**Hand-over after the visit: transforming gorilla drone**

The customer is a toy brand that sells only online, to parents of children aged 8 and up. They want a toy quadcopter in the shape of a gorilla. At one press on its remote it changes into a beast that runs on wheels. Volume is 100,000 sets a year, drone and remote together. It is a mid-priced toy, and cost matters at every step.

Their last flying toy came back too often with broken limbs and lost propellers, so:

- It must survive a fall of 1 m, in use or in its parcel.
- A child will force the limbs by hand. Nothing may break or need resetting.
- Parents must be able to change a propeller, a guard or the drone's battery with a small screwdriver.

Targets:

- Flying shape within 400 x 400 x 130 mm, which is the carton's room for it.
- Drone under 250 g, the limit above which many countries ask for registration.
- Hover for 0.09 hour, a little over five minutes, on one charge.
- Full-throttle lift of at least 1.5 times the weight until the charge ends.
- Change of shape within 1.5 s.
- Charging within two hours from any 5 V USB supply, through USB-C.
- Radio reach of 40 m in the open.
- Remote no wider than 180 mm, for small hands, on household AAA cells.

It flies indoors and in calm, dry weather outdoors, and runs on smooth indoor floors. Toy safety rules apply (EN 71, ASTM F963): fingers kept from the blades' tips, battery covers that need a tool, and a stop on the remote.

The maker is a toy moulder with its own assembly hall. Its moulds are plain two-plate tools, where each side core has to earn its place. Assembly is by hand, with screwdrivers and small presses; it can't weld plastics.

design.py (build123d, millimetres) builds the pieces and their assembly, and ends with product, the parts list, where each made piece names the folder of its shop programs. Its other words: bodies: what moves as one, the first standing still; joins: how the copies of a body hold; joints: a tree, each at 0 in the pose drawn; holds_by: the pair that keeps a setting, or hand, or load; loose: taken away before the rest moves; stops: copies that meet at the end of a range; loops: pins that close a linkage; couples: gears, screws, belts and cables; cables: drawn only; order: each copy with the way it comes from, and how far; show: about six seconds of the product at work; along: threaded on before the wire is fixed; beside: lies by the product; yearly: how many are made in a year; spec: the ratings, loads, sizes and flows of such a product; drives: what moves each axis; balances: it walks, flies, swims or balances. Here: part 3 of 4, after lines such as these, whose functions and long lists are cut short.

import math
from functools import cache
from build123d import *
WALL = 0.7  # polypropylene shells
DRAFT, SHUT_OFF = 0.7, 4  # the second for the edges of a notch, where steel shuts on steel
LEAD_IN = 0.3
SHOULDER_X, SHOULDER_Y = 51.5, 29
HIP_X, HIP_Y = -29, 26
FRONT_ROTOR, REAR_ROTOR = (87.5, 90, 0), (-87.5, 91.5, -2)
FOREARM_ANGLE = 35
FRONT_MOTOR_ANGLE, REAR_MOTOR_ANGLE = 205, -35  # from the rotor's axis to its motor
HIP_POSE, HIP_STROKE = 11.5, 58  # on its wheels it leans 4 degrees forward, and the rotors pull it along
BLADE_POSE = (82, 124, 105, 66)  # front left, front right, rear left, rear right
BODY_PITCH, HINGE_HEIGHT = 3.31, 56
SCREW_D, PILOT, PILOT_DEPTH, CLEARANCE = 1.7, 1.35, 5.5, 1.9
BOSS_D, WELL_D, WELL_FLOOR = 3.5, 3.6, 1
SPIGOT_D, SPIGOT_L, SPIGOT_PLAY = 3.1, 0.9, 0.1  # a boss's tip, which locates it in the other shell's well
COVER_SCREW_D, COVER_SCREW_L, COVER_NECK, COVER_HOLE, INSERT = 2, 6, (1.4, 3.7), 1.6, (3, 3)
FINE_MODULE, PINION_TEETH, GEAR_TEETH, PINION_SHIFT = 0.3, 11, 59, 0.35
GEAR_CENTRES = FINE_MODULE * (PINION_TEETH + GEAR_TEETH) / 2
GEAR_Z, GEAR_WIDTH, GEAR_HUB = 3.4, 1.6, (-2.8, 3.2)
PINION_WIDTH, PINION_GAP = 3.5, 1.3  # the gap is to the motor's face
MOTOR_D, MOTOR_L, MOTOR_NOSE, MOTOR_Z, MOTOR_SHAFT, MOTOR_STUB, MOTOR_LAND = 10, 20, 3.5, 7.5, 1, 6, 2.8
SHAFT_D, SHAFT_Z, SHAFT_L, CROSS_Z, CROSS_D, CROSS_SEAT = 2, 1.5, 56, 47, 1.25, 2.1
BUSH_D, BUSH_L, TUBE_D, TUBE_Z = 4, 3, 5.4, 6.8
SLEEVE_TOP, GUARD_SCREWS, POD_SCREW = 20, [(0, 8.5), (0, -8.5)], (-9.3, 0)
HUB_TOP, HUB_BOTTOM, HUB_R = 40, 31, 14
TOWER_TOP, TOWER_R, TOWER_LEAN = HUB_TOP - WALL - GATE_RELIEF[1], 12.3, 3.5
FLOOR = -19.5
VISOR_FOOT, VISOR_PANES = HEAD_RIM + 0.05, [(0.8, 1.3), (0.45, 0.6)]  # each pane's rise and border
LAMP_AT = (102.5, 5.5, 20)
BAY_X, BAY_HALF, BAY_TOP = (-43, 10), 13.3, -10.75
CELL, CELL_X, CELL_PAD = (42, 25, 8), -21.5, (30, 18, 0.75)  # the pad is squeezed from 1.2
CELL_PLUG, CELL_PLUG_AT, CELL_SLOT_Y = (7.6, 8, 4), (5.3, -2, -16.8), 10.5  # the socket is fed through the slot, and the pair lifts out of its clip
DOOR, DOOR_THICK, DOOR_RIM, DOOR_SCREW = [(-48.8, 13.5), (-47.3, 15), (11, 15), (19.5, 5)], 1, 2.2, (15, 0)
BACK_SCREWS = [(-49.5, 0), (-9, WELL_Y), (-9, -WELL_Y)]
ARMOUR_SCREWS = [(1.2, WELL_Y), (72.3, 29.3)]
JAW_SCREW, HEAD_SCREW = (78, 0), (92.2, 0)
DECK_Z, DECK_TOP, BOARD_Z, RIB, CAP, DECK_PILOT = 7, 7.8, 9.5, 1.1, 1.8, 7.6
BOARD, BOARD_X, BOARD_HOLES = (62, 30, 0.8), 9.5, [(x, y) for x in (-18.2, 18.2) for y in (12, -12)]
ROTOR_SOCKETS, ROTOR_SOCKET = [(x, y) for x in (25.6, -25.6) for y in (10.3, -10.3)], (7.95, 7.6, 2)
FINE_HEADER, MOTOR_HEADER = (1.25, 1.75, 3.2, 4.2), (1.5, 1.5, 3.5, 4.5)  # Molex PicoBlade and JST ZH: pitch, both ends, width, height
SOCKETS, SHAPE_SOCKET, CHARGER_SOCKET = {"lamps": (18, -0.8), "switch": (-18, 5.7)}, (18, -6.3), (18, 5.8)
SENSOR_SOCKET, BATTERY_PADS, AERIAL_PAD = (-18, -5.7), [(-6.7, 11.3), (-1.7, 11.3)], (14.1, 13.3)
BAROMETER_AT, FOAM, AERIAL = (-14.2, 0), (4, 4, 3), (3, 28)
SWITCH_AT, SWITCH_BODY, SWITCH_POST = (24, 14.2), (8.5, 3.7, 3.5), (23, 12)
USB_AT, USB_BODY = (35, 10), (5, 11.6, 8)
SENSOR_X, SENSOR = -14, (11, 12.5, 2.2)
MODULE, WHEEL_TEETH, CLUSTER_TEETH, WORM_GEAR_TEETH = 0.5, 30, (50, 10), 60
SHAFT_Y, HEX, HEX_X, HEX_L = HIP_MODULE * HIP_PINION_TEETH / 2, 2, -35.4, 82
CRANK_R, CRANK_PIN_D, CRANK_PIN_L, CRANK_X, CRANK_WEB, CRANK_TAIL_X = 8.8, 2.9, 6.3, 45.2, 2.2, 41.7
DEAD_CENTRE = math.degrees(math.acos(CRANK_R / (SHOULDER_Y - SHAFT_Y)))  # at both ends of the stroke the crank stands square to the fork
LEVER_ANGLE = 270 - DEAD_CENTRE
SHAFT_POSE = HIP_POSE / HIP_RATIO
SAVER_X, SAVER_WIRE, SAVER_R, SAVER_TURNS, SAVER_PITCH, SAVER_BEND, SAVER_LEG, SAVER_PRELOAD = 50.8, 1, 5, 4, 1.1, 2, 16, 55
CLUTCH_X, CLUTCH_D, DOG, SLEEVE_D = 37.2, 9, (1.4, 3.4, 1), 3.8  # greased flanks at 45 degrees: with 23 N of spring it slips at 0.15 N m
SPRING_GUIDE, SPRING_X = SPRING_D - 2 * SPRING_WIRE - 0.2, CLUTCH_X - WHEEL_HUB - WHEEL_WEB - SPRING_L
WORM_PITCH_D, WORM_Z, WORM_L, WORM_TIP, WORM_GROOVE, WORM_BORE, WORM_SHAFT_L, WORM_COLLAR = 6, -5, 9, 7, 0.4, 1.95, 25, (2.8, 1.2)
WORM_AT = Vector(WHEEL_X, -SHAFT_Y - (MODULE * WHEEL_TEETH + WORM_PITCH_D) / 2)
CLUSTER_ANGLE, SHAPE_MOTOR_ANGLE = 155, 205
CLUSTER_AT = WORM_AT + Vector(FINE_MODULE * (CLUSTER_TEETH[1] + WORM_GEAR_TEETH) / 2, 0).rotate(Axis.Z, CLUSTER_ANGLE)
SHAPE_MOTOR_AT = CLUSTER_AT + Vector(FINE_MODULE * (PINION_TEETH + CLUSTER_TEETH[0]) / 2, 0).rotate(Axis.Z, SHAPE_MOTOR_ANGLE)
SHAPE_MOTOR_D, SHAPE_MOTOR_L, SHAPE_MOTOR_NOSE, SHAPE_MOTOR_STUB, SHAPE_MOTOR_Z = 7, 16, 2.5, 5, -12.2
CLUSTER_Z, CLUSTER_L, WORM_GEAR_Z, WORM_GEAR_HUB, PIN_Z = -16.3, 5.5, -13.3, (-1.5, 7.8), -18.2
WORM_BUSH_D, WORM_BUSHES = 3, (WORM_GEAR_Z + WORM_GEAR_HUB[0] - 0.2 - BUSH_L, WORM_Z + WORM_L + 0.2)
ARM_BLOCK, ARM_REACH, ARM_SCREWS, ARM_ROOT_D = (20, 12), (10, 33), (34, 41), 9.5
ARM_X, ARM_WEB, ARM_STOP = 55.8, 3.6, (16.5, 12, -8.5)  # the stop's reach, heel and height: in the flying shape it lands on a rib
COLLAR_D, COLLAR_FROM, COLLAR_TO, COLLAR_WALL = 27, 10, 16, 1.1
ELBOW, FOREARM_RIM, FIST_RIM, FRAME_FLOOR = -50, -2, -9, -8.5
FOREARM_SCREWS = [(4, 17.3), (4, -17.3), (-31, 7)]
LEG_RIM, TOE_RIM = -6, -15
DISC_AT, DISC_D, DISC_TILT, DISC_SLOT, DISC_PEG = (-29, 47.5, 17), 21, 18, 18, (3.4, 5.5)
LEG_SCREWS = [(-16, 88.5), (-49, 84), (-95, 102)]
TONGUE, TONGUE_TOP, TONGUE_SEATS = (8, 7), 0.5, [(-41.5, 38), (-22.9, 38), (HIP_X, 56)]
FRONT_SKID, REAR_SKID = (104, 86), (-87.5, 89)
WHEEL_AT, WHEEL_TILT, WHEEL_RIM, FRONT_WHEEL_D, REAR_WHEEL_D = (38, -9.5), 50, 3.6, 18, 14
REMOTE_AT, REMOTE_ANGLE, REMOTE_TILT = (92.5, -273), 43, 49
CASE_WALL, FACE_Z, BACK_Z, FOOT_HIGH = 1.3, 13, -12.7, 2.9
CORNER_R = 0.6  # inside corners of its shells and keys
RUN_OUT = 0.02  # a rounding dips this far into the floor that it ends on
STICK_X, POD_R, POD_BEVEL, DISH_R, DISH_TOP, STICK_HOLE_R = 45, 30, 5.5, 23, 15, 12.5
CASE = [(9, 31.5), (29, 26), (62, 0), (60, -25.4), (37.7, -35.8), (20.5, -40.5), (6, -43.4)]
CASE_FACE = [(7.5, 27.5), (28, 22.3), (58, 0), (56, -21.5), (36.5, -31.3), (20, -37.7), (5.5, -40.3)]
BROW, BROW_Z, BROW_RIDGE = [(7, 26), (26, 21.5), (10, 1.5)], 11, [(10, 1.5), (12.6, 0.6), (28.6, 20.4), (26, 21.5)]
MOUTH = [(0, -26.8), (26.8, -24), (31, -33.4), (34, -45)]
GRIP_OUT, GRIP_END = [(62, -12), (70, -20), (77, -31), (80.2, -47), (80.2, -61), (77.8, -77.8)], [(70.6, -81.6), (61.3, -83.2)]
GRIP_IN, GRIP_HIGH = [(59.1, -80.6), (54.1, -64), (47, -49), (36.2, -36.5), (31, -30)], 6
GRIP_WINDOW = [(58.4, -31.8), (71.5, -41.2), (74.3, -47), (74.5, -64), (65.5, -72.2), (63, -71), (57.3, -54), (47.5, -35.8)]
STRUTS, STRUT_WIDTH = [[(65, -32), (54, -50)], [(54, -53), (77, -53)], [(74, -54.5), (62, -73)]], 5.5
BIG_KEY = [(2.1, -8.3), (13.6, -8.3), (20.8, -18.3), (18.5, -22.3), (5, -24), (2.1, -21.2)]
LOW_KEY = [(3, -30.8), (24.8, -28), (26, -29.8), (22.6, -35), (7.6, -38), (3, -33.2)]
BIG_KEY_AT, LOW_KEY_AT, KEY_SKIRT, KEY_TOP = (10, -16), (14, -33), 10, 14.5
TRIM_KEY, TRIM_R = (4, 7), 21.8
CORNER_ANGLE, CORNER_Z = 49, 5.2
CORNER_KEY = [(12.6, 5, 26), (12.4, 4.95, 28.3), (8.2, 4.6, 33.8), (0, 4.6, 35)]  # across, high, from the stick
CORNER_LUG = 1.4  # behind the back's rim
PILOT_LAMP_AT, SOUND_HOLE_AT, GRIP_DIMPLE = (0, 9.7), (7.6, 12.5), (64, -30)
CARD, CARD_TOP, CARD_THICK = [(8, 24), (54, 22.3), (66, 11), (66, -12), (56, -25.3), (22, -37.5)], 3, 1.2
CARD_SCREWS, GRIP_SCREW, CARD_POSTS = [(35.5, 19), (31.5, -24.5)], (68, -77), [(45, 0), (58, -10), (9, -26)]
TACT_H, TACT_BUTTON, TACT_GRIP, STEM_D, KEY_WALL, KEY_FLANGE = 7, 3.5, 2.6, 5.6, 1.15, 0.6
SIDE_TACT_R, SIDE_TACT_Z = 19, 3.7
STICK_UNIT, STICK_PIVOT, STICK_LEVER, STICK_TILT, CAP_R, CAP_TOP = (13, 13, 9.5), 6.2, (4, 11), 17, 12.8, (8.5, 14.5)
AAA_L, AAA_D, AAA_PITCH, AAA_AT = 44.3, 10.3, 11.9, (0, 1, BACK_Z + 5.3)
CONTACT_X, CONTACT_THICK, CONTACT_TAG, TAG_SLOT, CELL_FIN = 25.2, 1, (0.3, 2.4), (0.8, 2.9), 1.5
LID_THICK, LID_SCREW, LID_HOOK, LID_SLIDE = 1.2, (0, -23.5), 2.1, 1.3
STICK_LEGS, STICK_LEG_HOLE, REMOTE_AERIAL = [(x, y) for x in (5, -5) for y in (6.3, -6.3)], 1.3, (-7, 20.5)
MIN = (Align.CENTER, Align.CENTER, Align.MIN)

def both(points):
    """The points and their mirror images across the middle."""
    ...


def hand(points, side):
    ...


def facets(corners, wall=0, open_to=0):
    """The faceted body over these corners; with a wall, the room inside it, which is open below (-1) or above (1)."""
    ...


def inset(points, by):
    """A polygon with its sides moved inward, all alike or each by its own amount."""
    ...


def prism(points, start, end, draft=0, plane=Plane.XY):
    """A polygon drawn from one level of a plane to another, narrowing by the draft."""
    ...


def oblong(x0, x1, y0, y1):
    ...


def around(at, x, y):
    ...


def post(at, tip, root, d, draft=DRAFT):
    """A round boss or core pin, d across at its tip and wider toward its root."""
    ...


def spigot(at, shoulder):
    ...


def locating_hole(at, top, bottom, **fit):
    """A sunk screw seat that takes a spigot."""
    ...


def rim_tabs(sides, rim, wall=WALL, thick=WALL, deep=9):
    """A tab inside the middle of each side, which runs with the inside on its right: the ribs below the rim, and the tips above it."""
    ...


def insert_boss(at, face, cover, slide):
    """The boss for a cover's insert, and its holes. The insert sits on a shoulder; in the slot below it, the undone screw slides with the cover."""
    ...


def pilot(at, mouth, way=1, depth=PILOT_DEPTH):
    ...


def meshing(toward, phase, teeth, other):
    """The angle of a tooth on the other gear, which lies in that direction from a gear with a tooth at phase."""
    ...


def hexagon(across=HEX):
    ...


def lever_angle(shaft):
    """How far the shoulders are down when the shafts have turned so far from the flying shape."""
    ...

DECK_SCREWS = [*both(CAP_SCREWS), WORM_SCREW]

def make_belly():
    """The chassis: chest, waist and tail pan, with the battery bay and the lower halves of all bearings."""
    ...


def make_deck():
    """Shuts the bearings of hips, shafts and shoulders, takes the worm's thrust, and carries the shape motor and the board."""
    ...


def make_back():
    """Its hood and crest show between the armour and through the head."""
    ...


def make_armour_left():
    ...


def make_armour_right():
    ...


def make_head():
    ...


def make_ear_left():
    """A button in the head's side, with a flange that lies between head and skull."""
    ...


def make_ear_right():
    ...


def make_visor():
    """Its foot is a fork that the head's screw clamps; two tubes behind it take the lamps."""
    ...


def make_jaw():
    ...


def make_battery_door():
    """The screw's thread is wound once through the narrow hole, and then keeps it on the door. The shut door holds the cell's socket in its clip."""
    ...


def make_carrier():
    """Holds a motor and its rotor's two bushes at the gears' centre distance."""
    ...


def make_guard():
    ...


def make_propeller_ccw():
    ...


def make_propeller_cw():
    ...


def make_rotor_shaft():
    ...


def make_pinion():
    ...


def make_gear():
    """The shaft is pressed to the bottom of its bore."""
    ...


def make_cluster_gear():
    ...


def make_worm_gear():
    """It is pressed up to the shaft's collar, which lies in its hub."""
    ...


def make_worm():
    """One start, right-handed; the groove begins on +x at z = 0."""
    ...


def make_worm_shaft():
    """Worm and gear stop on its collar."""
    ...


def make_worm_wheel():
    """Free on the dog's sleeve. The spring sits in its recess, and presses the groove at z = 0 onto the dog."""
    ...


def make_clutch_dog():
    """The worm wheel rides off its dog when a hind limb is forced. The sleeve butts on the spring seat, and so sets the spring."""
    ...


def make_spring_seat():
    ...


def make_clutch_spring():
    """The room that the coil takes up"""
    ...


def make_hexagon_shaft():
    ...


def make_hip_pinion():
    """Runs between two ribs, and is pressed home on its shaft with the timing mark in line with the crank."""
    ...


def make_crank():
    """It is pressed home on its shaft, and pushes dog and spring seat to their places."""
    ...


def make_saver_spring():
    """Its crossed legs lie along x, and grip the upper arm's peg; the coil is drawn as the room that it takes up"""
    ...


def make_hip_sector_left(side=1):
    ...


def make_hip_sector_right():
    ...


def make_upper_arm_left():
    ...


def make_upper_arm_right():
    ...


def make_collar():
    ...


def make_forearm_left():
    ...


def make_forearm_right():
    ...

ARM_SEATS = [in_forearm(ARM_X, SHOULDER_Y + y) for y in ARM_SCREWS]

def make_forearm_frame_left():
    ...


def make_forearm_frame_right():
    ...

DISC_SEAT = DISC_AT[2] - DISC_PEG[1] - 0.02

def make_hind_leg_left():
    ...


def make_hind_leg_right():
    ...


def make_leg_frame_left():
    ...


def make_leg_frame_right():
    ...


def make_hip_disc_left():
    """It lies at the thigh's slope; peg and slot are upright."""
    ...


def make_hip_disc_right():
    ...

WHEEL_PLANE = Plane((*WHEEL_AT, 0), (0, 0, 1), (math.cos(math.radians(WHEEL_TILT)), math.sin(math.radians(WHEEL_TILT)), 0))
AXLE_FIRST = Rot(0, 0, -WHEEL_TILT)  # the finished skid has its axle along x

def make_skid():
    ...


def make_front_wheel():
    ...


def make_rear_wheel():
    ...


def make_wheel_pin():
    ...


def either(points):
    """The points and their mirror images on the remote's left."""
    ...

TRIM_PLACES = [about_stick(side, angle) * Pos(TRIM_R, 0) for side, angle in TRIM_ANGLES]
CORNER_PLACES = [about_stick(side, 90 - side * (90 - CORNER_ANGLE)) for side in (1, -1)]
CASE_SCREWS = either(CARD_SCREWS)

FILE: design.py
def rounded_room(corners, wall=KEY_WALL, opening=-1):
    """The room in a faceted shell, open below (-1) or above (1), with its corners rounded."""
    with BuildPart() as room:
        add(facets(corners, wall + CORNER_R, opening))
        offset(amount=CORNER_R, kind=Kind.ARC)
    return room.part


def rooted_post(at, tip, floor, d, draft=DRAFT):
    """A boss on a floor, with its root rounded."""
    way = math.copysign(1, tip - floor)
    root, r = floor - way * RUN_OUT, d / 2 + abs(tip - floor) * math.tan(math.radians(draft))
    with BuildPart() as boss:
        with BuildSketch(Plane.XZ):
            with BuildLine():
                FilletPolyline((d / 2, tip), (r, root), (r + CORNER_R + 0.05, root), radius=CORNER_R)
                Polyline((r + CORNER_R + 0.05, root), (r, root - way * 0.3), (0, root - way * 0.3), (0, tip), (d / 2, tip))
            make_face()
        revolve(axis=Axis.Z)
    return Pos(*at) * boss.part


def rooted(block, floor, way):
    """A block that rises up (1) or down (-1) from a floor, with its root rounded, to be taken out of the room over that floor."""
    box, root = block.bounding_box(), floor - way * RUN_OUT
    with BuildPart() as standing:
        add([block, prism(oblong(box.min.X - 2, box.max.X + 2, box.min.Y - 2, box.max.Y + 2), root, root - way * 5)])
        fillet(standing.faces().filter_by(lambda face: face.inner_wires())[0].inner_wires()[0].edges(), CORNER_R)
    return standing.part


def case_body(top, wall=0):
    """Both pods, the bridge between them and both grips, from the parting to that face; with a wall, the room in them."""
    up, start = math.copysign(1, top), -math.copysign(bool(wall), top)
    floor = top - up * (wall + RUN_OUT) if wall else top
    with BuildPart() as pod:
        with BuildSketch(Plane.XZ) as section:
            Polygon((0, start), (POD_R - wall, start), (POD_R - 0.3 - wall, top - up * (6 + wall * 0.4)),
                    (POD_R - POD_BEVEL - wall * 0.45, floor), (0, floor), align=None)
            if wall:
                fillet(section.vertices().filter_by(lambda v: v.X > 0 < up * v.Y), CORNER_R)
        revolve(axis=Axis.Z)
    rim, outline, n = either(CASE), [*GRIP_OUT, *GRIP_END, *GRIP_IN], len(GRIP_OUT)
    corners = [*((*p, 0) for p in rim), *((*p, top - up * 6) for p in inset(rim, 0.3)), *((*p, top) for p in either(CASE_FACE))]
    bridge = rounded_room(corners, wall, -up).solid() if wall else facets(corners)
    wires = []
    for z, by in ((start, wall), (up * (3.2 - wall * 0.4), wall + 0.25), (up * (GRIP_HIGH - wall), 2.6 + wall * 0.45)):
        points = [(*p, z) for p in inset(outline, by)]
        wires.append(Wire([Edge.make_spline(points[:n]), *Wire.make_polygon(points[n - 1:n + 3], close=False).edges(),
                           Edge.make_spline(points[n + 2:]), Edge.make_line(points[-1], points[0])]))
    grip, window = Solid.make_loft(wires, ruled=True), prism(inset(GRIP_WINDOW, -wall), -up * 1.5, up * 7, -8)
    body = bridge.fuse(*(Pos(s * STICK_X, 0) * pod.part for s in (1, -1))).clean()
    if wall:
        grip = grip.fillet(CORNER_R, grip.edges().filter_by(lambda edge: up * edge.center().Z > start * up + 0.1))
        window = rooted(window, up * (GRIP_HIGH - wall), -up)
    grip -= window
    return body.fuse(grip, grip.mirror(Plane.YZ)).clean()


def struts(up):
    with BuildPart() as bars:
        for start, end in STRUTS:
            across = (Vector(end) - Vector(start)).normalized().rotate(Axis.Z, 90) * STRUT_WIDTH / 2
            add(prism([tuple(Vector(p) + across * s)[:2] for p, s in ((start, 1), (end, 1), (end, -1), (start, -1))], 0, up * 1.6, 35))
        add(prism(inset(GRIP_WINDOW, -0.9), -3, 3), mode=Mode.INTERSECT)
    return [*bars.solids(), *(bar.mirror(Plane.YZ) for bar in bars.solids())]


def dome(wall=0):
    """The ring that rises round a stick."""
    with BuildPart() as ring:
        with BuildSketch(Plane.XZ):
            with BuildLine():
                ThreePointArc((STICK_HOLE_R - 1, DISH_TOP - wall), (18, DISH_TOP - 0.8 - wall), (DISH_R, FACE_Z - 0.5 - wall))
                Polyline((DISH_R, FACE_Z - 0.5 - wall), (0, FACE_Z - 0.5 - wall), (0, DISH_TOP - wall), (STICK_HOLE_R - 1, DISH_TOP - wall))
            make_face()
        revolve(axis=Axis.Z)
    return [Pos(s * STICK_X, 0) * ring.part for s in (1, -1)]


@cache
def make_remote_front():
    """Its bosses clamp the board onto the back's posts, and their spigots locate both."""
    ceiling, seat = FACE_Z - CASE_WALL - 0.2, CARD_TOP - CARD_THICK
    with BuildPart() as room:
        add([case_body(FACE_Z, CASE_WALL + 0.2), *dome(CASE_WALL + 0.3)])
        add(rooted(prism(inset(either(BROW), -1), FACE_Z, BROW_Z - CASE_WALL, 30), ceiling, -1), mode=Mode.SUBTRACT)
        add([post(at, CARD_TOP, DISH_TOP, BOSS_D + 0.7) for at in CASE_SCREWS] + [post(at, 0, FACE_Z, BOSS_D + 0.5) for at in either([GRIP_SCREW])],
            mode=Mode.SUBTRACT)
    with BuildPart() as brow:
        add(prism(either(BROW), FACE_Z + 0.01, BROW_Z, 42))
        fillet(brow.edges().group_by(Axis.Z)[0], CORNER_R)
    with BuildPart() as front:
        add(case_body(FACE_Z))
        add([post((s * STICK_X, 0), FACE_Z - 0.5, FACE_Z + 1, 2 * DISH_R + 1, 30) for s in (1, -1)], mode=Mode.SUBTRACT)
        add(dome() + [prism(hand(BROW_RIDGE, s), FACE_Z - 0.1, FACE_Z + 0.7, 40) for s in (1, -1)])
        add([post(at, GRIP_HIGH - 0.5, GRIP_HIGH + 0.1, 1.6, 30) for at in either([GRIP_DIMPLE])], mode=Mode.SUBTRACT)
        add([brow.part, prism(either(MOUTH), FACE_Z - 0.3, FACE_Z + 1)], mode=Mode.SUBTRACT)
        add(room.part, mode=Mode.SUBTRACT)
        add(struts(1))
        # openings for the sticks, the keys, the lamp and the buzzer
        add([post((s * STICK_X, 0), 0, DISH_TOP + 1, 2 * STICK_HOLE_R, 0) for s in (1, -1)], mode=Mode.SUBTRACT)
        add([prism(inset(hand(key, s), -0.2), ceiling - 2, KEY_TOP, -DRAFT) for key in (BIG_KEY, LOW_KEY) for s in (1, -1)], mode=Mode.SUBTRACT)
        add([place * prism(inset(around((0, 0), *TRIM_KEY), -0.2), ceiling - 2, KEY_TOP + 1, -DRAFT) for place in TRIM_PLACES], mode=Mode.SUBTRACT)
        across, high, _ = CORNER_KEY[0]
        add([place * prism(oblong(22, 36, -across - 0.4, across + 0.4), -1, CORNER_Z + high + 0.2, DRAFT) for place in CORNER_PLACES],
            mode=Mode.SUBTRACT)
        add([post(PILOT_LAMP_AT, 5, FACE_Z, 3.2, 0), post(SOUND_HOLE_AT, 5, FACE_Z, 1.6, 0)], mode=Mode.SUBTRACT)
        add([post(at, seat - SPIGOT_L, CARD_TOP, SPIGOT_D, 0) for at in CASE_SCREWS] + [spigot(at, 0) for at in either([GRIP_SCREW])])
        add([pilot(at, seat - SPIGOT_L, depth=9) for at in CASE_SCREWS] + [pilot(at, -SPIGOT_L) for at in either([GRIP_SCREW])], mode=Mode.SUBTRACT)
    return front.part


AAA_BAY = around(AAA_AT, 2 * CONTACT_X, 3 * AAA_PITCH - CELL_FIN + 0.1)
AAA_ROOF = AAA_AT[2] + AAA_D / 2 + 0.1
AAA_ROWS = [AAA_AT[1] + k * AAA_PITCH for k in (-1, 0, 1)]
LID = oblong(-CONTACT_X - 2, CONTACT_X + 2, LID_SCREW[1] - 3.5, AAA_BAY[2][1] + 5)
LID_HOOKS = (-12, 12)
CELL_TAGS = [(s * (CONTACT_X - CONTACT_THICK / 2), AAA_AT[1] + s * AAA_PITCH) for s in (-1, 1)]
CASE_TABS = [(CASE[0], CASE[1]), (CASE[4], CASE[5]), (CASE[5], CASE[6])]

@cache
def make_remote_back():
    """With the cell bay, the posts under the board and four feet"""
    seat, floor, fin = CARD_TOP - CARD_THICK, BACK_Z + CASE_WALL, CONTACT_X - CONTACT_THICK - 0.04
    ribs, tabs = rim_tabs([*CASE_TABS, *(hand(side, -1)[::-1] for side in CASE_TABS)], 0, CASE_WALL + 0.2, 1, -BACK_Z)
    boss, insert_holes = insert_boss(LID_SCREW, BACK_Z, LID_THICK, (0, -LID_SLIDE))
    with BuildPart() as room:
        add(case_body(BACK_Z, CASE_WALL))
        add(rooted(prism(inset(AAA_BAY, -CASE_WALL), AAA_ROOF + CASE_WALL, BACK_Z, -DRAFT), floor, 1), mode=Mode.SUBTRACT)
        add([*boss, *ribs, *(post(at, 1, BACK_Z, WELL_D + 2) for at in either([GRIP_SCREW]))], mode=Mode.SUBTRACT)
    with BuildPart() as bay:
        add(prism(AAA_BAY, AAA_ROOF, BACK_Z - 1, -DRAFT))
        fillet(bay.edges().filter_by(lambda edge: edge.center().Z > BACK_Z), CORNER_R)
    with BuildPart() as back:
        add(case_body(BACK_Z))
        add(room.part, mode=Mode.SUBTRACT)
        add(struts(-1) + tabs)
        add([rooted_post(at, seat, floor, d) for spots, d in ((CASE_SCREWS, WELL_D + 2), (either(CARD_POSTS), 2.2)) for at in spots])
        add([post(at, BACK_Z - FOOT_HIGH, BACK_Z, 2.2, 12) for at in either([(50, 16), (45, -19)])])
        # cell bay; the contacts slide down behind the fins that part the cells
        add(bay.part, mode=Mode.SUBTRACT)
        add([prism(oblong(s * (fin - 6), s * (CONTACT_X + 0.3 if s == t else fin), AAA_AT[1] + (t * AAA_PITCH - CELL_FIN) / 2,
                          AAA_AT[1] + (t * AAA_PITCH + CELL_FIN) / 2), AAA_ROOF + 0.1, BACK_Z + 1, 0.55) for s in (1, -1) for t in (1, -1)])
        add([prism(around(at, CONTACT_THICK, CONTACT_TAG[1] + 0.2), AAA_ROOF - 1, 1) for at in CELL_TAGS], mode=Mode.SUBTRACT)
        add([insert_holes, *(prism(around((x, LID[2][1] - 0.9), 5.4, 3.8), BACK_Z - 1, BACK_Z + 2) for x in LID_HOOKS)], mode=Mode.SUBTRACT)
        # one seat locates the front, a slot opposite it clocks it, and the others are free
        first, *low, last = CASE_SCREWS
        add([locating_hole(first, seat, BACK_Z), locating_hole(last, seat, BACK_Z, toward=first), *(locating_hole(at, seat, BACK_Z, free=True) for at in low),
             *(locating_hole(at, 0, BACK_Z, free=True) for at in either([GRIP_SCREW]))], mode=Mode.SUBTRACT)
    return back.part


def make_remote_lid():
    y, low, inside = LID[2][1], BACK_Z - LID_THICK, BACK_Z + CASE_WALL + 0.05
    with BuildPart() as lid:
        with BuildSketch(Plane.XY.offset(BACK_Z)):
            Polygon(*LID, align=None)
            fillet(vertices(), 3)
            with Locations(LID_SCREW):
                Circle(COVER_HOLE / 2, mode=Mode.SUBTRACT)
        extrude(amount=-LID_THICK)
        hook = [(y, low), (y, inside), (y + LID_HOOK, inside), (y + LID_HOOK, inside + 1), (y - 1.1, inside + 1), (y - 1.1, low)]
        add([prism(hook, x - 2.5, x + 2.5, plane=Plane.YZ) for x in LID_HOOKS])
    return lid.part


def crush_bore(at, seat, deep, d):
    """Eight flats, which crush onto a round stem."""
    corner = Vector((d - 0.08) / 2 / math.cos(math.pi / 8), 0)
    return prism([tuple(Vector(*at) + corner.rotate(Axis.Z, 45 * k))[:2] for k in range(8)], seat, seat - deep)


def key_bore(at, seat, top=KEY_TOP):
    """The seat for a switch's button, and the hollow behind its shoulder."""
    return [crush_bore(at, seat, TACT_GRIP + 1, TACT_BUTTON), post(at, top - KEY_WALL, seat - 1, TACT_BUTTON - 0.9, 1)]


def make_key(outline, at, side=1):
    """A hollow cap, pressed onto the button of its switch; its flange lies under the face."""
    points, at, seat = hand(outline, side), (side * at[0], at[1]), CARD_TOP + TACT_H
    corners = [(*p, z) for z, by in ((KEY_SKIRT, 0), (KEY_TOP - 0.6, 0.06), (KEY_TOP, 0.7)) for p in inset(points, by)]
    with BuildPart() as key:
        add([facets(corners), prism(inset(points, -KEY_FLANGE), KEY_SKIRT, KEY_SKIRT + 1)])
        add(rounded_room(corners), mode=Mode.SUBTRACT)
        add(rooted_post(at, seat - TACT_GRIP, KEY_TOP - KEY_WALL, STEM_D))
        add(key_bore(at, seat), mode=Mode.SUBTRACT)
    return key.part


def make_take_off_key():
    return make_key(BIG_KEY, BIG_KEY_AT)


def make_shape_key():
    return make_key(BIG_KEY, BIG_KEY_AT, -1)


def make_power_key():
    return make_key(LOW_KEY, LOW_KEY_AT)


def make_speed_key():
    return make_key(LOW_KEY, LOW_KEY_AT, -1)


def make_trim_key():
    points, seat = around((0, 0), *TRIM_KEY), CARD_TOP + TACT_H
    with BuildPart() as key:
        add(facets([(*p, z) for z, by in ((seat + 1, 0), (KEY_TOP - 0.5, 0.05), (KEY_TOP, 0.6)) for p in inset(points, by)]))
        add(post((0, 0), seat - TACT_GRIP, seat + 1, STEM_D))
        add(key_bore((0, 0), seat)[0], mode=Mode.SUBTRACT)
    return key.part


def make_corner_key():
    """Own z runs outward from the stick, own y up."""
    corners = [(s * across, t * high, out) for across, high, out in CORNER_KEY for s in (1, -1) for t in (1, -1)]
    at, seat, (_, high, out) = (0, CARD_TOP + SIDE_TACT_Z - CORNER_Z), SIDE_TACT_R + TACT_H, CORNER_KEY[0]
    with BuildPart() as key:
        add(facets(corners))
        add(rounded_room(corners), mode=Mode.SUBTRACT)
        add(prism(oblong(-5, 5, -high - CORNER_LUG, -high + 0.5), out, out + 1.2))
        add(post(at, seat - TACT_GRIP, CORNER_KEY[-1][2] - 0.8, STEM_D, 0.55))
        add(key_bore(at, seat, CORNER_KEY[-1][2]), mode=Mode.SUBTRACT)
    return key.part


def make_stick_cap():
    """About the stick's pivot: a ball that shuts the hole, and a dished knob."""
    (r, top), (d, seat), wall = CAP_TOP, STICK_LEVER, KEY_WALL
    on_ball = lambda radius, x: (x, math.sqrt(radius ** 2 - x ** 2))
    low, inner = (math.sqrt(CAP_R ** 2 - 1), 1), (math.sqrt((CAP_R - wall) ** 2 - 1), 1)
    hollow = [(d / 2 + 1.3, top - 1 - wall), (r - wall - 0.2, top - 0.2 - wall)]
    with BuildPart() as cap:
        with BuildSketch(Plane.XZ) as section:
            with BuildLine():
                RadiusArc(low, on_ball(CAP_R, r), -CAP_R)
                Polyline(on_ball(CAP_R, r), (r - 0.15, top - 1))
                ThreePointArc((r - 0.15, top - 1), (r - 0.6, top - 0.2), (r - 1.5, top))
                ThreePointArc((r - 1.5, top), (4.5, top - 0.7), (2, top - 1))
                Polyline((2, top - 1), (0, top - 1), (0, seat - 4), (d / 2 + 1.2, seat - 4), *hollow, on_ball(CAP_R - wall, r - wall))
                RadiusArc(on_ball(CAP_R - wall, r - wall), inner, CAP_R - wall)
                Line(inner, low)
            make_face()
            fillet([section.vertices().sort_by_distance(corner)[0] for corner in hollow], CORNER_R)
        revolve(axis=Axis.Z)
        add(crush_bore((0, 0), seat, 5, d), mode=Mode.SUBTRACT)
    return cap.part


def make_remote_board():
    with BuildPart() as board:
        with BuildSketch():
            Polygon(*either(CARD)[::-1], align=None)
            with Locations(*CASE_SCREWS):
                Circle((SPIGOT_D + SPIGOT_PLAY) / 2, mode=Mode.SUBTRACT)
            with Locations(*CELL_TAGS):
                SlotOverall(TAG_SLOT[1], TAG_SLOT[0], rotation=90, mode=Mode.SUBTRACT)
            with Locations((STICK_X, 0), (-STICK_X, 0)), Locations(*STICK_LEGS):
                Circle(STICK_LEG_HOLE / 2, mode=Mode.SUBTRACT)
        extrude(amount=CARD_THICK)
    return board.part


# ---- Bought parts

@cache
def make_screw(d, length):
    """Pan-head tapping screw with a cross recess."""
    with BuildPart() as screw:
        with BuildSketch(Plane.XZ):
            Polygon((0, -length), (0.09 * d, -length), (d / 2, 0.8 * d - length), (d / 2, 0), (0.95 * d, 0), (0.95 * d, 0.48 * d),
                    (0.65 * d, 0.83 * d), (0, 0.83 * d), align=None)
        revolve(axis=Axis.Z)
        with BuildSketch(Plane.XY.offset(0.83 * d)):
            Rectangle(d, 0.22 * d)
            Rectangle(0.22 * d, d)
        extrude(amount=-0.45 * d, mode=Mode.SUBTRACT)
    return screw.part


def make_cover_screw():
    """Pan-head captive screw: a neck lies between its head and its thread."""
    r, (neck, long) = COVER_SCREW_D / 2, COVER_NECK
    with BuildPart() as screw:
        with BuildSketch(Plane.XZ):
            Polygon((0, -COVER_SCREW_L), (r - 0.2, -COVER_SCREW_L), (r, 0.2 - COVER_SCREW_L), (r, -long), (neck / 2, -long), (neck / 2, 0), (2 * r, 0),
                    (2 * r, 1), (1.4 * r, 1.6), (0, 1.6), align=None)
        revolve(axis=Axis.Z)
        with BuildSketch(Plane.XY.offset(1.6)):
            Rectangle(2 * r, 0.45)
            Rectangle(0.45, 2 * r)
        extrude(amount=-0.9, mode=Mode.SUBTRACT)
    return screw.part


def make_insert():
    with BuildPart() as insert:
        add(post((0, 0), -INSERT[1], 0, INSERT[0], 0))
        Hole(COVER_SCREW_D / 2)
    return insert.part


def make_motor_can(d, length, nose):
    with BuildPart() as can:
        with Locations((0, 0, -length / 2)):
            Cylinder(d / 2, length)
        fillet(can.edges().group_by(Axis.Z)[-1], 0.4)
        with Locations((0, 0, 0.2)):
            Cylinder(nose / 2, 0.6)
        with Locations((0, 0, -length)):
            Cylinder(d / 2 - 0.5, 0.8, mode=Mode.SUBTRACT)
        with PolarLocations(d * 0.3, 3, 90):
            Hole(0.35, 0.6)
        with Locations((0, 0, 0.5)):
            Hole(MOTOR_SHAFT / 2 + 0.03, length - 1.5)
    return can.part


def make_motor_shaft(length, stub):
    with BuildPart() as shaft:
        with Locations((0, 0, stub)):
            Cylinder(MOTOR_SHAFT / 2, stub + length - 3, align=(Align.CENTER, Align.CENTER, Align.MAX))
        chamfer(shaft.edges().group_by(Axis.Z)[-1], 0.1)
    return shaft.part


def make_bush(d=BUSH_D):
    with BuildPart() as bush:
        Cylinder(d / 2, BUSH_L, align=MIN)
        chamfer(bush.edges().filter_by(GeomType.CIRCLE), d / 20)
        Hole(SHAFT_D / 2 + 0.02)
    return bush.part


def make_dowel(d, length):
    with BuildPart() as dowel:
        Cylinder(d / 2, length, align=MIN)
        chamfer(dowel.edges().filter_by(GeomType.CIRCLE), d / 10)
    return dowel.part


def make_block(x, y, z, radius=0.3):
    """A pouch cell or a foam pad"""
    with BuildPart() as block:
        Box(x, y, z, align=MIN)
        fillet(block.edges().filter_by(Axis.X), radius)
    return block.part


def make_foam():
    """Sits over the barometer."""
    with BuildPart() as foam:
        Box(*FOAM, align=MIN)
        Box(2.8, 2.8, 1.1, align=MIN, mode=Mode.SUBTRACT)
    return foam.part


def make_lamp():
    with BuildPart() as lamp:
        Cylinder(1.5, 5.16, align=MIN)
        fillet(lamp.edges().sort_by(Axis.Z)[-1], 1.45)
        Cylinder(1.9, 1, align=MIN)
        with Locations((1.25, 0, -2), (-1.25, 0, -2)):
            Box(0.5, 0.5, 4)
    return lamp.part


def make_switch_body():
    length, wide, high = SWITCH_BODY
    with BuildPart() as body:
        Box(length - 0.4, wide - 0.4, high, align=MIN)
        with Locations((0, 0, 0.8)):
            Box(length, wide, high - 0.8, align=MIN)
        with Locations((0, 0, high)):
            Box(4.2, 1.7, 2, mode=Mode.SUBTRACT)
        with Locations(*((x, 0, -1.2) for x in (-2.5, 0, 2.5))):
            Box(0.6, 0.4, 4)
    return body.part


def make_switch_lever():
    with BuildPart() as lever:
        with Locations((-1, 0, SWITCH_BODY[2] - 0.95)):
            Box(2, 1.5, 3.95, align=MIN)
    return lever.part


def make_sensor_body():
    with BuildPart() as body:
        add(prism(oblong(-SENSOR[0] / 2, SENSOR[0] / 2, DECK_Z - SENSOR[1], DECK_Z), -SENSOR[2] / 2, SENSOR[2] / 2))
        Hole(2.55)
    return body.part


def make_sensor_rotor():
    with BuildPart() as rotor:
        Cylinder(2.5, SENSOR[2])
        add(prism(hexagon(HEX + 0.02), -2, 2), mode=Mode.SUBTRACT)
    return rotor.part


def make_aerial():
    """A quarter wave of stiff wire, bent over."""
    with BuildPart() as aerial:
        with BuildLine(Plane.XZ) as path:
            FilletPolyline((0, 0), (0, AERIAL[0]), (AERIAL[1], AERIAL[0]), radius=1.5)
        with BuildSketch():
            Circle(0.4)
        sweep(path=path.line)
    return aerial.part


def make_cell_socket():
    """It ends the board's flying leads, which leave toward +y; a rib in the plug keys the pair."""
    wide, long, high = CELL_PLUG
    with BuildPart() as socket:
        add(prism(oblong(-wide / 2, wide / 2, 0, long), -high / 2, high / 2))
        add([prism(oblong(0.6 - wide / 2, wide / 2 - 0.6, -1, 4.5), 0.6 - high / 2, high / 2 - 0.6), prism(oblong(1, 2, -1, 4.5), 0, high)],
            mode=Mode.SUBTRACT)
    return socket.part


def make_cell_plug():
    wide, _, high = CELL_PLUG
    with BuildPart() as plug:
        add([prism(oblong(-wide / 2, wide / 2, -6, 0), -high / 2, high / 2), prism(oblong(1.05, 1.95, 0, 4.4), 0, high / 2),
             prism(oblong(0.585 - wide / 2, wide / 2 - 0.585, 0, 4.4), 0.585 - high / 2, high / 2 - 0.585)])
    return plug.part


def make_usb_socket():
    """USB-C panel socket, with its flange under z = 0 and two barbs behind the panel."""
    wide, long, high = USB_BODY
    with BuildPart() as socket:
        add([prism(around((0, 0), wide, long), 0, high), prism(around((0, 0), wide + 2, long + 2.4), -1, 0)])
        add(prism(either([(long / 2 + 0.45, WALL + 0.05), (long / 2, 3.5)]), -1.2, 1.2, plane=Plane.YZ))
        with BuildSketch(Plane.XY.offset(-1)):
            SlotOverall(8.34, 2.56, rotation=90)
        extrude(amount=6.2, mode=Mode.SUBTRACT)
        add(prism(around((0, 0), 0.7, 6.69), 0.75, 5.3))
    return socket.part


def make_flight_board():
    with BuildPart() as board:
        with BuildSketch():
            RectangleRounded(*BOARD[:2], 1.5)
            with Locations(*BOARD_HOLES):
                Circle(1, mode=Mode.SUBTRACT)
        extrude(amount=BOARD[2])
    return board.part


def make_socket(ways, series=FINE_HEADER):
    """Upright header, with the slot that keys its plug."""
    pitch, ends, wide, high = series
    with BuildPart() as socket:
        add(prism(around((0, 0), wide, pitch * ways + ends), 0, high))
        add([prism(around((0, 0), wide - 1, pitch * ways + ends - 1), 1.2, high + 1), prism(around((wide / 2 - 0.3, 0), 1, 1), 1.2, high + 1)],
            mode=Mode.SUBTRACT)
    return socket.part


def make_plug(ways, series=FINE_HEADER):
    pitch, ends, wide, high = series
    with BuildPart() as plug:
        add([prism(around((0, 0), wide - 0.97, pitch * ways + ends - 0.97), 1.2, high + 0.1), prism(around((wide / 2 - 0.3, 0), 0.6, 0.9), 1.2, high + 0.1),
             prism(around((0, 0), wide, pitch * ways + ends), high + 0.1, high + 1)])
    return plug.part


def make_rotor_socket():
    """Flat 2 mm header, open toward -y, with the slot that keys its plug."""
    wide, long, high = ROTOR_SOCKET
    with BuildPart() as socket:
        add(prism(around((0, 0), wide, long), 0, high))
        add([prism(oblong(-2.8, 2.8, -long, 1.5), 0.3, high - 0.3), prism(oblong(1, 2, -long, 1.5), 1, high + 1)], mode=Mode.SUBTRACT)
    return socket.part


def make_rotor_plug():
    _, long, high = ROTOR_SOCKET
    with BuildPart() as plug:
        add([prism(oblong(-2.815, 2.815, -long / 2, 1.5), 0.285, high - 0.285), prism(oblong(1.05, 1.95, -long / 2, 1.5), 1, high),
             prism(oblong(-3.3, 3.3, -long / 2 - 2, -long / 2), 0.1, high)])
    return plug.part


def make_tact_body():
    leg = [(2.7, 1), (2.7, 1.3), (3.7, 1.3), (3.7, 0.3), (4.5, 0.3), (4.5, 0), (3.4, 0), (3.4, 1)]
    with BuildPart() as body:
        Box(6, 6, 3.1, align=MIN)
        with Locations((0, 0, 3.3)):
            Box(5.7, 5.7, 0.4)
        with Locations((0, 0, 3.6)), GridLocations(4.56, 4.56, 2, 2):
            Cylinder(0.42, 0.2)
        with Locations((0, 0, 3.5)):
            Cylinder(TACT_BUTTON / 2 + 0.1, 2.6, mode=Mode.SUBTRACT)
        add([prism(hand(leg, s), y - 0.35, y + 0.35, plane=Plane.XZ) for s in (1, -1) for y in (-2.25, 2.25)])
    return body.part


def make_tact_button():
    with BuildPart() as button:
        add(post((0, 0), 2.7, TACT_H, TACT_BUTTON, 0))
        chamfer(button.edges().sort_by(Axis.Z)[-1], 0.15)
    return button.part


def make_side_tact_body():
    """Own z runs along the button, own y up from the board."""
    with BuildPart() as body:
        add(prism(oblong(-3.6, 3.6, -SIDE_TACT_Z, 3.3), -0.3, 3.5))
        add(post((0, 0), 2.2, 4, TACT_BUTTON + 0.2, 0), mode=Mode.SUBTRACT)
    return body.part


def make_stick_body():
    """About the lever's pivot, with a potentiometer on two sides and the four legs of its frame."""
    wide, _, high = STICK_UNIT
    with BuildPart() as body:
        add(prism(around((0, 0), wide, wide), -STICK_PIVOT, high - STICK_PIVOT))
        add([Rot(0, 0, angle) * prism(oblong(wide / 2, wide / 2 + 2.6, -4.5, 4.5), -STICK_PIVOT, high - STICK_PIVOT - 1) for angle in (90, 180)])
        add([prism(around(at, 1, 0.3), -STICK_PIVOT - CARD_THICK - 1, -STICK_PIVOT) for at in STICK_LEGS])
        Sphere(3.55, mode=Mode.SUBTRACT)
        add(post((0, 0), 1.6, high, 6, 32), mode=Mode.SUBTRACT)
    return body.part


def make_stick_cradle():
    with BuildPart() as cradle:
        Sphere(3.5)
        Sphere(2.65, mode=Mode.SUBTRACT)
        add(post((0, 0), 0.5, 4, 4.6, 20), mode=Mode.SUBTRACT)
    return cradle.part


def make_stick_lever():
    with BuildPart() as lever:
        Sphere(2.6)
        add(post((0, 0), 0, STICK_LEVER[1], STICK_LEVER[0], 0))
        chamfer(lever.edges().sort_by(Axis.Z)[-1], LEAD_IN)
    return lever.part


def make_aaa():
    with BuildPart() as cell:
        Cylinder(AAA_D / 2, AAA_L - 1.2, align=MIN)
        chamfer(cell.edges().filter_by(GeomType.CIRCLE), 0.45)
        Cylinder(1.85, AAA_L, align=MIN)
    return cell.part


def make_contact(poles):
    """An embossed plate on z = 0 with a conical spring (-1) or a button (1) for each cell; a single one has a tag that reaches through the board. Springs are drawn as cones"""
    spots = [(k - (len(poles) - 1) / 2) * AAA_PITCH for k in range(len(poles))]
    reach = {1: CONTACT_THICK + 0.8, -1: 2 * CONTACT_X - AAA_L - CONTACT_THICK - 0.8 + 0.04}
    with BuildPart() as contact:
        add(prism(around((0, 0), len(poles) * AAA_PITCH - CELL_FIN, AAA_D), 0, CONTACT_THICK))
        fillet(contact.edges().group_by(Axis.Z)[0], CORNER_R)
        add([post((x, 0), reach[pole], CONTACT_THICK, 4, 25) for x, pole in zip(spots, poles)])
        if len(poles) == 1:
            thick, wide = CONTACT_TAG
            add(prism(oblong(-wide / 2, wide / 2, 0, CARD_TOP + 1 - AAA_AT[2]), (CONTACT_THICK - thick) / 2, (CONTACT_THICK + thick) / 2))
    return contact.part


# ---- Where the pieces stand

BODY = Pos(0, 0, HINGE_HEIGHT) * Rot(0, BODY_PITCH, 0)
SIDES = (1, -1)
SHOULDER_POSE = lever_angle(SHAFT_POSE)


def swung(hinge_y, side, angle):
    return BODY * Pos(0, side * hinge_y, 0) * Rot(-side * angle, 0, 0) * Pos(0, -side * hinge_y, 0)


def across(x, y, side, z=0):
    """Own x outward, own y up, own z along the body."""
    return Pos(x, side * y, z) * Rot(0, 0, 90 - 90 * side) * Plane.YZ.location


def spot(place, *at):
    return [round(v, 3) for v in (place * Pos(*at)).position]


def way(place, *along):
    return [round(v, 5) for v in (place * Pos(*along)).position - place.position]


ARMS, LEGS = [swung(SHOULDER_Y, s, SHOULDER_POSE) for s in SIDES], [swung(HIP_Y, s, HIP_POSE) for s in SIDES]
LIMB_NAMES, LIMB_SIDES, LIMBS = ("front left", "front right", "rear left", "rear right"), SIDES * 2, ARMS + LEGS
FOREARMS = [arm * Pos(FRONT_ROTOR[0], s * FRONT_ROTOR[1]) * Rot(0, 0, s * FOREARM_ANGLE) for arm, s in zip(ARMS, SIDES)]
MOTOR_ANGLES = [s * angle for angle in (FRONT_MOTOR_ANGLE, REAR_MOTOR_ANGLE) for s in SIDES]
ROTORS = [limb * Pos(x, s * y, z) * Rot(0, 0, angle)
          for limb, s, (x, y, z), angle in zip(LIMBS, LIMB_SIDES, [FRONT_ROTOR] * 2 + [REAR_ROTOR] * 2, MOTOR_ANGLES)]
SPIN = (-1, 1, 1, -1)  # 1: anticlockwise from above
BLADES = [rotor * Rot(0, 0, pose - angle) for rotor, pose, angle in zip(ROTORS, BLADE_POSE, MOTOR_ANGLES)]
MOTORS = [rotor * Pos(GEAR_CENTRES, 0, MOTOR_Z) for rotor in ROTORS]
SKIDS = [limb * across(*at, s, FRAME_FLOOR) for limb, s, at in zip(LIMBS, LIMB_SIDES, [FRONT_SKID] * 2 + [REAR_SKID] * 2)]
WHEELS = [skid * WHEEL_PLANE.location for skid in SKIDS]
CRANK_POSE = SHAFT_POSE - DEAD_CENTRE
SHAFTS = [BODY * Pos(0, s * SHAFT_Y, 0) * Plane.YZ.location * Rot(0, 0, angle) for s, angle in zip(SIDES, (CRANK_POSE, 180 - CRANK_POSE))]
CLUTCH = SHAFTS[1] * Pos(0, 0, CLUTCH_X) * Rot(180, 0, 0)
WORM_TURN = 90 + 360 * (WORM_Z / (math.pi * MODULE) - CRANK_POSE * WHEEL_TEETH / 360)
CLUSTER_TURN = meshing(CLUSTER_ANGLE, 0, WORM_GEAR_TEETH, CLUSTER_TEETH[1])
WORM, CLUSTER, SHAPE_MOTOR = BODY * Pos(WORM_AT), BODY * Pos(CLUSTER_AT), BODY * Pos(SHAPE_MOTOR_AT) * Pos(0, 0, SHAPE_MOTOR_Z)
PINION_DROP = Pos(0, 0, -PINION_GAP - PINION_WIDTH)
BOARD_PLACE = BODY * Pos(BOARD_X, 0, BOARD_Z)
BOARD_TOP = BOARD_PLACE * Pos(0, 0, BOARD[2])
FROM_BELOW = Rot(180, 0, 0)
SWITCH = BODY * Pos(*SWITCH_AT, FLOOR + WALL + SWITCH_BODY[2]) * FROM_BELOW
CELL_SOCKET = BODY * Pos(*CELL_PLUG_AT)
ROTOR_PLUGS = [BOARD_TOP * Pos(x, y) * Rot(0, 0, 180 * (y > 0)) for x, y in ROTOR_SOCKETS]
SHOULDERS = [arm * across(ARM_X, SHOULDER_Y, s) for arm, s in zip(ARMS, SIDES)]
SAVERS = [arm * across(SAVER_X, SHOULDER_Y, s) * Rot(0, 0, LEVER_ANGLE) for arm, s in zip(ARMS, SIDES)]


def seat(place, at, z, side=1):
    """A screw that goes up through a sunk seat."""
    return place * Pos(at[0], side * at[1], z - WELL_FLOOR) * FROM_BELOW


REMOTE = Pos(*REMOTE_AT, 0.2) * Rot(0, 0, REMOTE_ANGLE) * Rot(REMOTE_TILT, 0, 0) * Pos(0, -GRIP_END[1][1], 3)
OUTWARD = Plane.YZ.location
KEY_SPOTS = [*((s * x, y) for x, y in (BIG_KEY_AT, LOW_KEY_AT) for s in SIDES), *(spot(place, 0, 0, 0)[:2] for place in TRIM_PLACES)]
TACTS = [REMOTE * Pos(*at, CARD_TOP) for at in KEY_SPOTS]
SIDE_TACTS = [REMOTE * place * Pos(SIDE_TACT_R, 0, CARD_TOP + SIDE_TACT_Z) * OUTWARD for place in CORNER_PLACES]
STICKS = [REMOTE * Pos(s * STICK_X, 0, CARD_TOP + STICK_PIVOT) for s in SIDES]
AAA_PLUS = CONTACT_X - CONTACT_THICK - 0.8


def in_bay(side, y):
    """On the bay's right (1) or left (-1) end wall, looking inward."""
    return REMOTE * Pos(side * CONTACT_X, y, AAA_AT[2]) * Rot(0, 0, 90 + 90 * side) * OUTWARD


if __name__ == "__main__":
    screw, long_screw, hip_screw, cross_screw = make_screw(SCREW_D, 5), make_screw(SCREW_D, 8), make_screw(SCREW_D, 10), make_screw(1.2, 5)
    cover_screw, insert, rotor_socket, rotor_plug = make_cover_screw(), make_insert(), make_rotor_socket(), make_rotor_plug()
    guard, pinion, gear, bush, skid = make_guard(), make_pinion(), make_gear(), make_bush(), make_skid()
    can, motor_shaft, rotor_shaft = make_motor_can(MOTOR_D, MOTOR_L, MOTOR_NOSE), make_motor_shaft(MOTOR_L, MOTOR_STUB), make_rotor_shaft()
    clockwise, anticlockwise = make_propeller_cw(), make_propeller_ccw()
    saver, collar, wheel_pin, lamp, aerial = make_saver_spring(), make_collar(), make_wheel_pin(), make_lamp(), make_aerial()
    front_wheel, rear_wheel = make_front_wheel(), make_rear_wheel()
    hex_shaft, crank, hip_pinion, socket, plug = make_hexagon_shaft(), make_crank(), make_hip_pinion(), make_socket(2), make_plug(2)
    tact, tact_button, side_tact = make_tact_body(), make_tact_button(), make_side_tact_body()
    stick, cradle, stick_lever, stick_cap = make_stick_body(), make_stick_cradle(), make_stick_lever(), make_stick_cap()
    trim_key, corner_key, aaa, bridge = make_trim_key(), make_corner_key(), make_aaa(), make_contact((-1, 1))
    assembly = Compound(children=[
        BODY * make_belly(),  # Belly-1
        BODY * make_deck(),  # Deck-1
        BODY * make_back(),  # Back-1
        BODY * make_armour_left(),  # Armour left-1
        BODY * make_armour_right(),  # Armour right-1
        BODY * make_head(),  # Head-1
        BODY * make_ear_left(),  # Ear left-1
        BODY * make_ear_right(),  # Ear right-1
        BODY * make_visor(),  # Visor-1
        BODY * make_jaw(),  # Jaw-1
        BODY * make_battery_door(),  # Battery door-1
        *[seat(BODY, at, -SPIGOT_L) * long_screw for at in DECK_SCREWS],  # Deck screw
        *[seat(BODY, at, -SPIGOT_L) * screw for at in both(ARMOUR_SCREWS)],  # Armour screw
        *[seat(BODY, at, -SPIGOT_L) * screw for at in [*BACK_SCREWS, JAW_SCREW]],  # Back screw
        seat(BODY, HEAD_SCREW, VISOR_FOOT - 0.01) * long_screw,  # Head screw-1
        BODY * Pos(*DOOR_SCREW, FLOOR - DOOR_THICK) * FROM_BELOW * cover_screw,  # Door screw-1
        BODY * Pos(*DOOR_SCREW, FLOOR - DOOR_THICK + COVER_NECK[1]) * FROM_BELOW * insert,  # Door insert-1
        BOARD_PLACE * make_flight_board(),  # Flight board-1
        BOARD_TOP * Pos(*BAROMETER_AT) * make_foam(),  # Barometer foam-1
        BOARD_TOP * Pos(*AERIAL_PAD) * Rot(0, 0, 15) * aerial,  # Aerial-1
        *[BOARD_TOP * Pos(*at) * screw for at in BOARD_HOLES],  # Board screw
        *[place * rotor_socket for place in ROTOR_PLUGS],  # Rotor socket
        *[place * rotor_plug for place in ROTOR_PLUGS],  # Rotor plug
        *[BOARD_TOP * Pos(*at) * socket for at in SOCKETS.values()],  # Socket
        *[BOARD_TOP * Pos(*at) * plug for at in SOCKETS.values()],  # Plug
        BOARD_TOP * Pos(*SHAPE_SOCKET) * make_socket(2, MOTOR_HEADER),  # Shape socket-1
        BOARD_TOP * Pos(*SHAPE_SOCKET) * make_plug(2, MOTOR_HEADER),  # Shape plug-1
        BOARD_TOP * Pos(*CHARGER_SOCKET) * make_socket(4),  # Charger socket-1
        BOARD_TOP * Pos(*CHARGER_SOCKET) * make_plug(4),  # Charger plug-1
        BOARD_TOP * Pos(*SENSOR_SOCKET) * make_socket(3),  # Sensor socket-1
        BOARD_TOP * Pos(*SENSOR_SOCKET) * make_plug(3),  # Sensor plug-1
        BODY * Pos(CELL_X, 0, BAY_TOP - CELL_PAD[2] - CELL[2]) * make_block(*CELL, 2),  # Battery-1
        BODY * Pos(CELL_X, 0, BAY_TOP - CELL_PAD[2]) * make_block(*CELL_PAD, 0.1),  # Battery pad-1
        CELL_SOCKET * make_cell_socket(),  # Battery socket-1
        CELL_SOCKET * make_cell_plug(),  # Battery plug-1
        BODY * Pos(*USB_AT, FLOOR) * make_usb_socket(),  # Charging socket-1
        SWITCH * make_switch_body(),  # Switch body-1
        SWITCH * make_switch_lever(),  # Switch lever-1
        *[BODY * Pos(*at) * Plane.YZ.location * lamp for at in both([LAMP_AT])],  # Eye lamp
        SHAPE_MOTOR * FROM_BELOW * make_motor_can(SHAPE_MOTOR_D, SHAPE_MOTOR_L, SHAPE_MOTOR_NOSE),  # Shape motor can-1
        SHAPE_MOTOR * FROM_BELOW * make_motor_shaft(SHAPE_MOTOR_L, SHAPE_MOTOR_STUB),  # Shape motor shaft-1
        *[motor * PINION_DROP * Rot(0, 0, meshing(0, 0, GEAR_TEETH, PINION_TEETH)) * pinion for motor in MOTORS],  # Pinion
        SHAPE_MOTOR * PINION_DROP * Rot(0, 0, meshing(SHAPE_MOTOR_ANGLE, CLUSTER_TURN, CLUSTER_TEETH[0], PINION_TEETH)) * pinion,  # Pinion-5
        *[rotor * Pos(0, 0, GEAR_Z) * gear for rotor in ROTORS],  # Gear
        WORM * Pos(0, 0, WORM_GEAR_Z) * make_worm_gear(),  # Worm gear-1
        CLUSTER * Pos(0, 0, CLUSTER_Z) * Rot(0, 0, CLUSTER_TURN) * make_cluster_gear(),  # Cluster gear-1
        CLUSTER * Pos(0, 0, PIN_Z) * make_dowel(1.5, 12),  # Cluster pin-1
        WORM * Pos(0, 0, PIN_Z) * make_worm_shaft(),  # Worm shaft-1
        *[WORM * Pos(0, 0, z) * make_bush(WORM_BUSH_D) for z in WORM_BUSHES],  # Worm bush
        WORM * Pos(0, 0, WORM_Z) * Rot(0, 0, WORM_TURN) * make_worm(),  # Worm-1
        CLUTCH * make_worm_wheel(),  # Worm wheel-1
        CLUTCH * make_clutch_dog(),  # Clutch dog-1
        SHAFTS[1] * Pos(0, 0, SPRING_X) * make_clutch_spring(),  # Clutch spring-1
        SHAFTS[1] * Pos(0, 0, SPRING_X) * make_spring_seat(),  # Spring seat-1
        *[shaft * Pos(0, 0, HEX_X) * hex_shaft for shaft in SHAFTS],  # Hexagon shaft
        *[shaft * Pos(0, 0, CRANK_X) * crank for shaft in SHAFTS],  # Crank
        *[shaft * Pos(0, 0, HIP_X) * hip_pinion for shaft in SHAFTS],  # Hip pinion
        BODY * across(SENSOR_X, SHAFT_Y, 1) * make_sensor_body(),  # Angle sensor body-1
        SHAFTS[0] * Pos(0, 0, SENSOR_X) * make_sensor_rotor(),  # Angle sensor rotor-1

        SHOULDERS[0] * make_upper_arm_left(),  # Upper arm left-1
        SHOULDERS[1] * make_upper_arm_right(),  # Upper arm right-1
        *[place * saver for place in SAVERS],  # Saver spring
        *[arm * Pos(SHOULDER_X, s * (SHOULDER_Y + COLLAR_FROM)) * Rot(-90 * s, 0, 0) * collar for arm, s in zip(ARMS, SIDES)],  # Collar
        FOREARMS[0] * make_forearm_left(),  # Forearm left-1
        FOREARMS[1] * make_forearm_right(),  # Forearm right-1
        FOREARMS[0] * make_forearm_frame_left(),  # Forearm frame left-1
        FOREARMS[1] * make_forearm_frame_right(),  # Forearm frame right-1
        LEGS[0] * across(HIP_X, HIP_Y, 1) * make_hip_sector_left(),  # Hip sector left-1
        LEGS[1] * across(HIP_X, HIP_Y, -1) * make_hip_sector_right(),  # Hip sector right-1
        LEGS[0] * make_hind_leg_left(),  # Hind leg left-1
        LEGS[1] * make_hind_leg_right(),  # Hind leg right-1
        LEGS[0] * make_leg_frame_left(),  # Leg frame left-1
        LEGS[1] * make_leg_frame_right(),  # Leg frame right-1
        LEGS[0] * Pos(*DISC_AT) * make_hip_disc_left(),  # Hip disc left-1
        LEGS[1] * Pos(*both([DISC_AT])[1]) * make_hip_disc_right(),  # Hip disc right-1
        *[seat(place, DISC_AT, DISC_SEAT, s) * screw for place, s in zip(LEGS, SIDES)],  # Disc screw
        *[seat(place, at, FOREARM_RIM, s) * screw for place, s in zip(FOREARMS, SIDES) for at in FOREARM_SCREWS],  # Frame screw
        *[seat(place, at, LEG_RIM, s) * screw for place, s in zip(LEGS, SIDES) for at in LEG_SCREWS],  # Frame screw
        *[seat(place, at, -ARM_BLOCK[1] / 2, s) * screw for place, s in zip(FOREARMS, SIDES) for at in ARM_SEATS],  # Arm screw
        *[seat(place, at, -TONGUE[1] / 2, s) * hip_screw for place, s in zip(LEGS, SIDES) for at in TONGUE_SEATS],  # Hip screw
        *[place * AXLE_FIRST.inverse() * skid for place in SKIDS],  # Skid
        *[place * front_wheel for place in WHEELS[:2]],  # Front wheel
        *[place * rear_wheel for place in WHEELS[2:]],  # Rear wheel
        *[place * Pos(0, 0, WHEEL_RIM / 2 - 0.5) * wheel_pin for place in WHEELS],  # Wheel pin
        *[rotor * make_carrier() for rotor in ROTORS],  # Carrier
        *[rotor * Pos(0, 0, z) * bush for rotor in ROTORS for z in (TUBE_Z, HUB_TOP - BUSH_L)],  # Bush
        *[motor * FROM_BELOW * can for motor in MOTORS],  # Rotor motor can
        *[motor * FROM_BELOW * motor_shaft for motor in MOTORS],  # Rotor motor shaft
        *[blade * Pos(0, 0, SHAFT_Z) * rotor_shaft for blade in BLADES],  # Rotor shaft
        *[rotor * guard for rotor in ROTORS[:2]],  # Front guard
        *[rotor * guard for rotor in ROTORS[2:]],  # Rear guard
        *[rotor * Pos(*POD_SCREW, TOWER_TOP) * screw for rotor in ROTORS],  # Pod screw
        *[rotor * Pos(*at, HUB_TOP) * screw for rotor in ROTORS for at in GUARD_SCREWS],  # Guard screw
        BLADES[0] * clockwise,  # Front propeller cw-1
        BLADES[1] * anticlockwise,  # Front propeller ccw-1
        BLADES[2] * anticlockwise,  # Rear propeller ccw-1
        BLADES[3] * clockwise,  # Rear propeller cw-1
        *[blade * Pos(0, s * CROSS_SEAT, CROSS_Z) * Rot(-90 * s, 0, 0) * cross_screw for blade, s in zip(BLADES, SPIN)],  # Propeller screw
        REMOTE * make_remote_back(),  # Remote back-1
        REMOTE * make_remote_front(),  # Remote front-1
        REMOTE * make_remote_lid(),  # Remote lid-1
        REMOTE * Pos(0, 0, CARD_TOP - CARD_THICK) * make_remote_board(),  # Remote board-1
        *[seat(REMOTE, at, CARD_TOP - CARD_THICK - SPIGOT_L) * long_screw for at in CASE_SCREWS],  # Case screw
        *[seat(REMOTE, at, -SPIGOT_L) * screw for at in either([GRIP_SCREW])],  # Grip screw
        REMOTE * Pos(*LID_SCREW, BACK_Z - LID_THICK) * FROM_BELOW * cover_screw,  # Lid screw-1
        REMOTE * Pos(*LID_SCREW, BACK_Z - LID_THICK + COVER_NECK[1]) * FROM_BELOW * insert,  # Lid insert-1
        REMOTE * Pos(*PILOT_LAMP_AT, CARD_TOP + 4) * lamp,  # Pilot lamp-1
        REMOTE * Pos(*REMOTE_AERIAL, CARD_TOP) * aerial,  # Aerial-2
        *[place * tact for place in TACTS],  # Key switch
        *[place * tact_button for place in TACTS],  # Key switch button
        *[place * side_tact for place in SIDE_TACTS],  # Corner switch
        *[place * tact_button for place in SIDE_TACTS],  # Corner switch button
        REMOTE * make_take_off_key(),  # Take-off key-1
        REMOTE * make_shape_key(),  # Shape key-1
        REMOTE * make_power_key(),  # Power key-1
        REMOTE * make_speed_key(),  # Speed key-1
        *[REMOTE * place * trim_key for place in TRIM_PLACES],  # Trim key
        *[REMOTE * place * Pos(0, 0, CORNER_Z) * OUTWARD * corner_key for place in CORNER_PLACES],  # Corner key
        *[place * stick for place in STICKS],  # Stick body
        *[place * cradle for place in STICKS],  # Stick cradle
        *[place * stick_lever for place in STICKS],  # Stick lever
        *[place * stick_cap for place in STICKS],  # Stick cap
        *[in_bay(-s, y) * Pos(0, 0, CONTACT_X + AAA_PLUS - AAA_L) * aaa for y, s in zip(AAA_ROWS, (1, -1, 1))],  # Remote cell
        in_bay(-1, AAA_ROWS[0]) * make_contact((-1,)),  # Minus contact-1
        in_bay(1, AAA_ROWS[2]) * make_contact((1,)),  # Plus contact-1
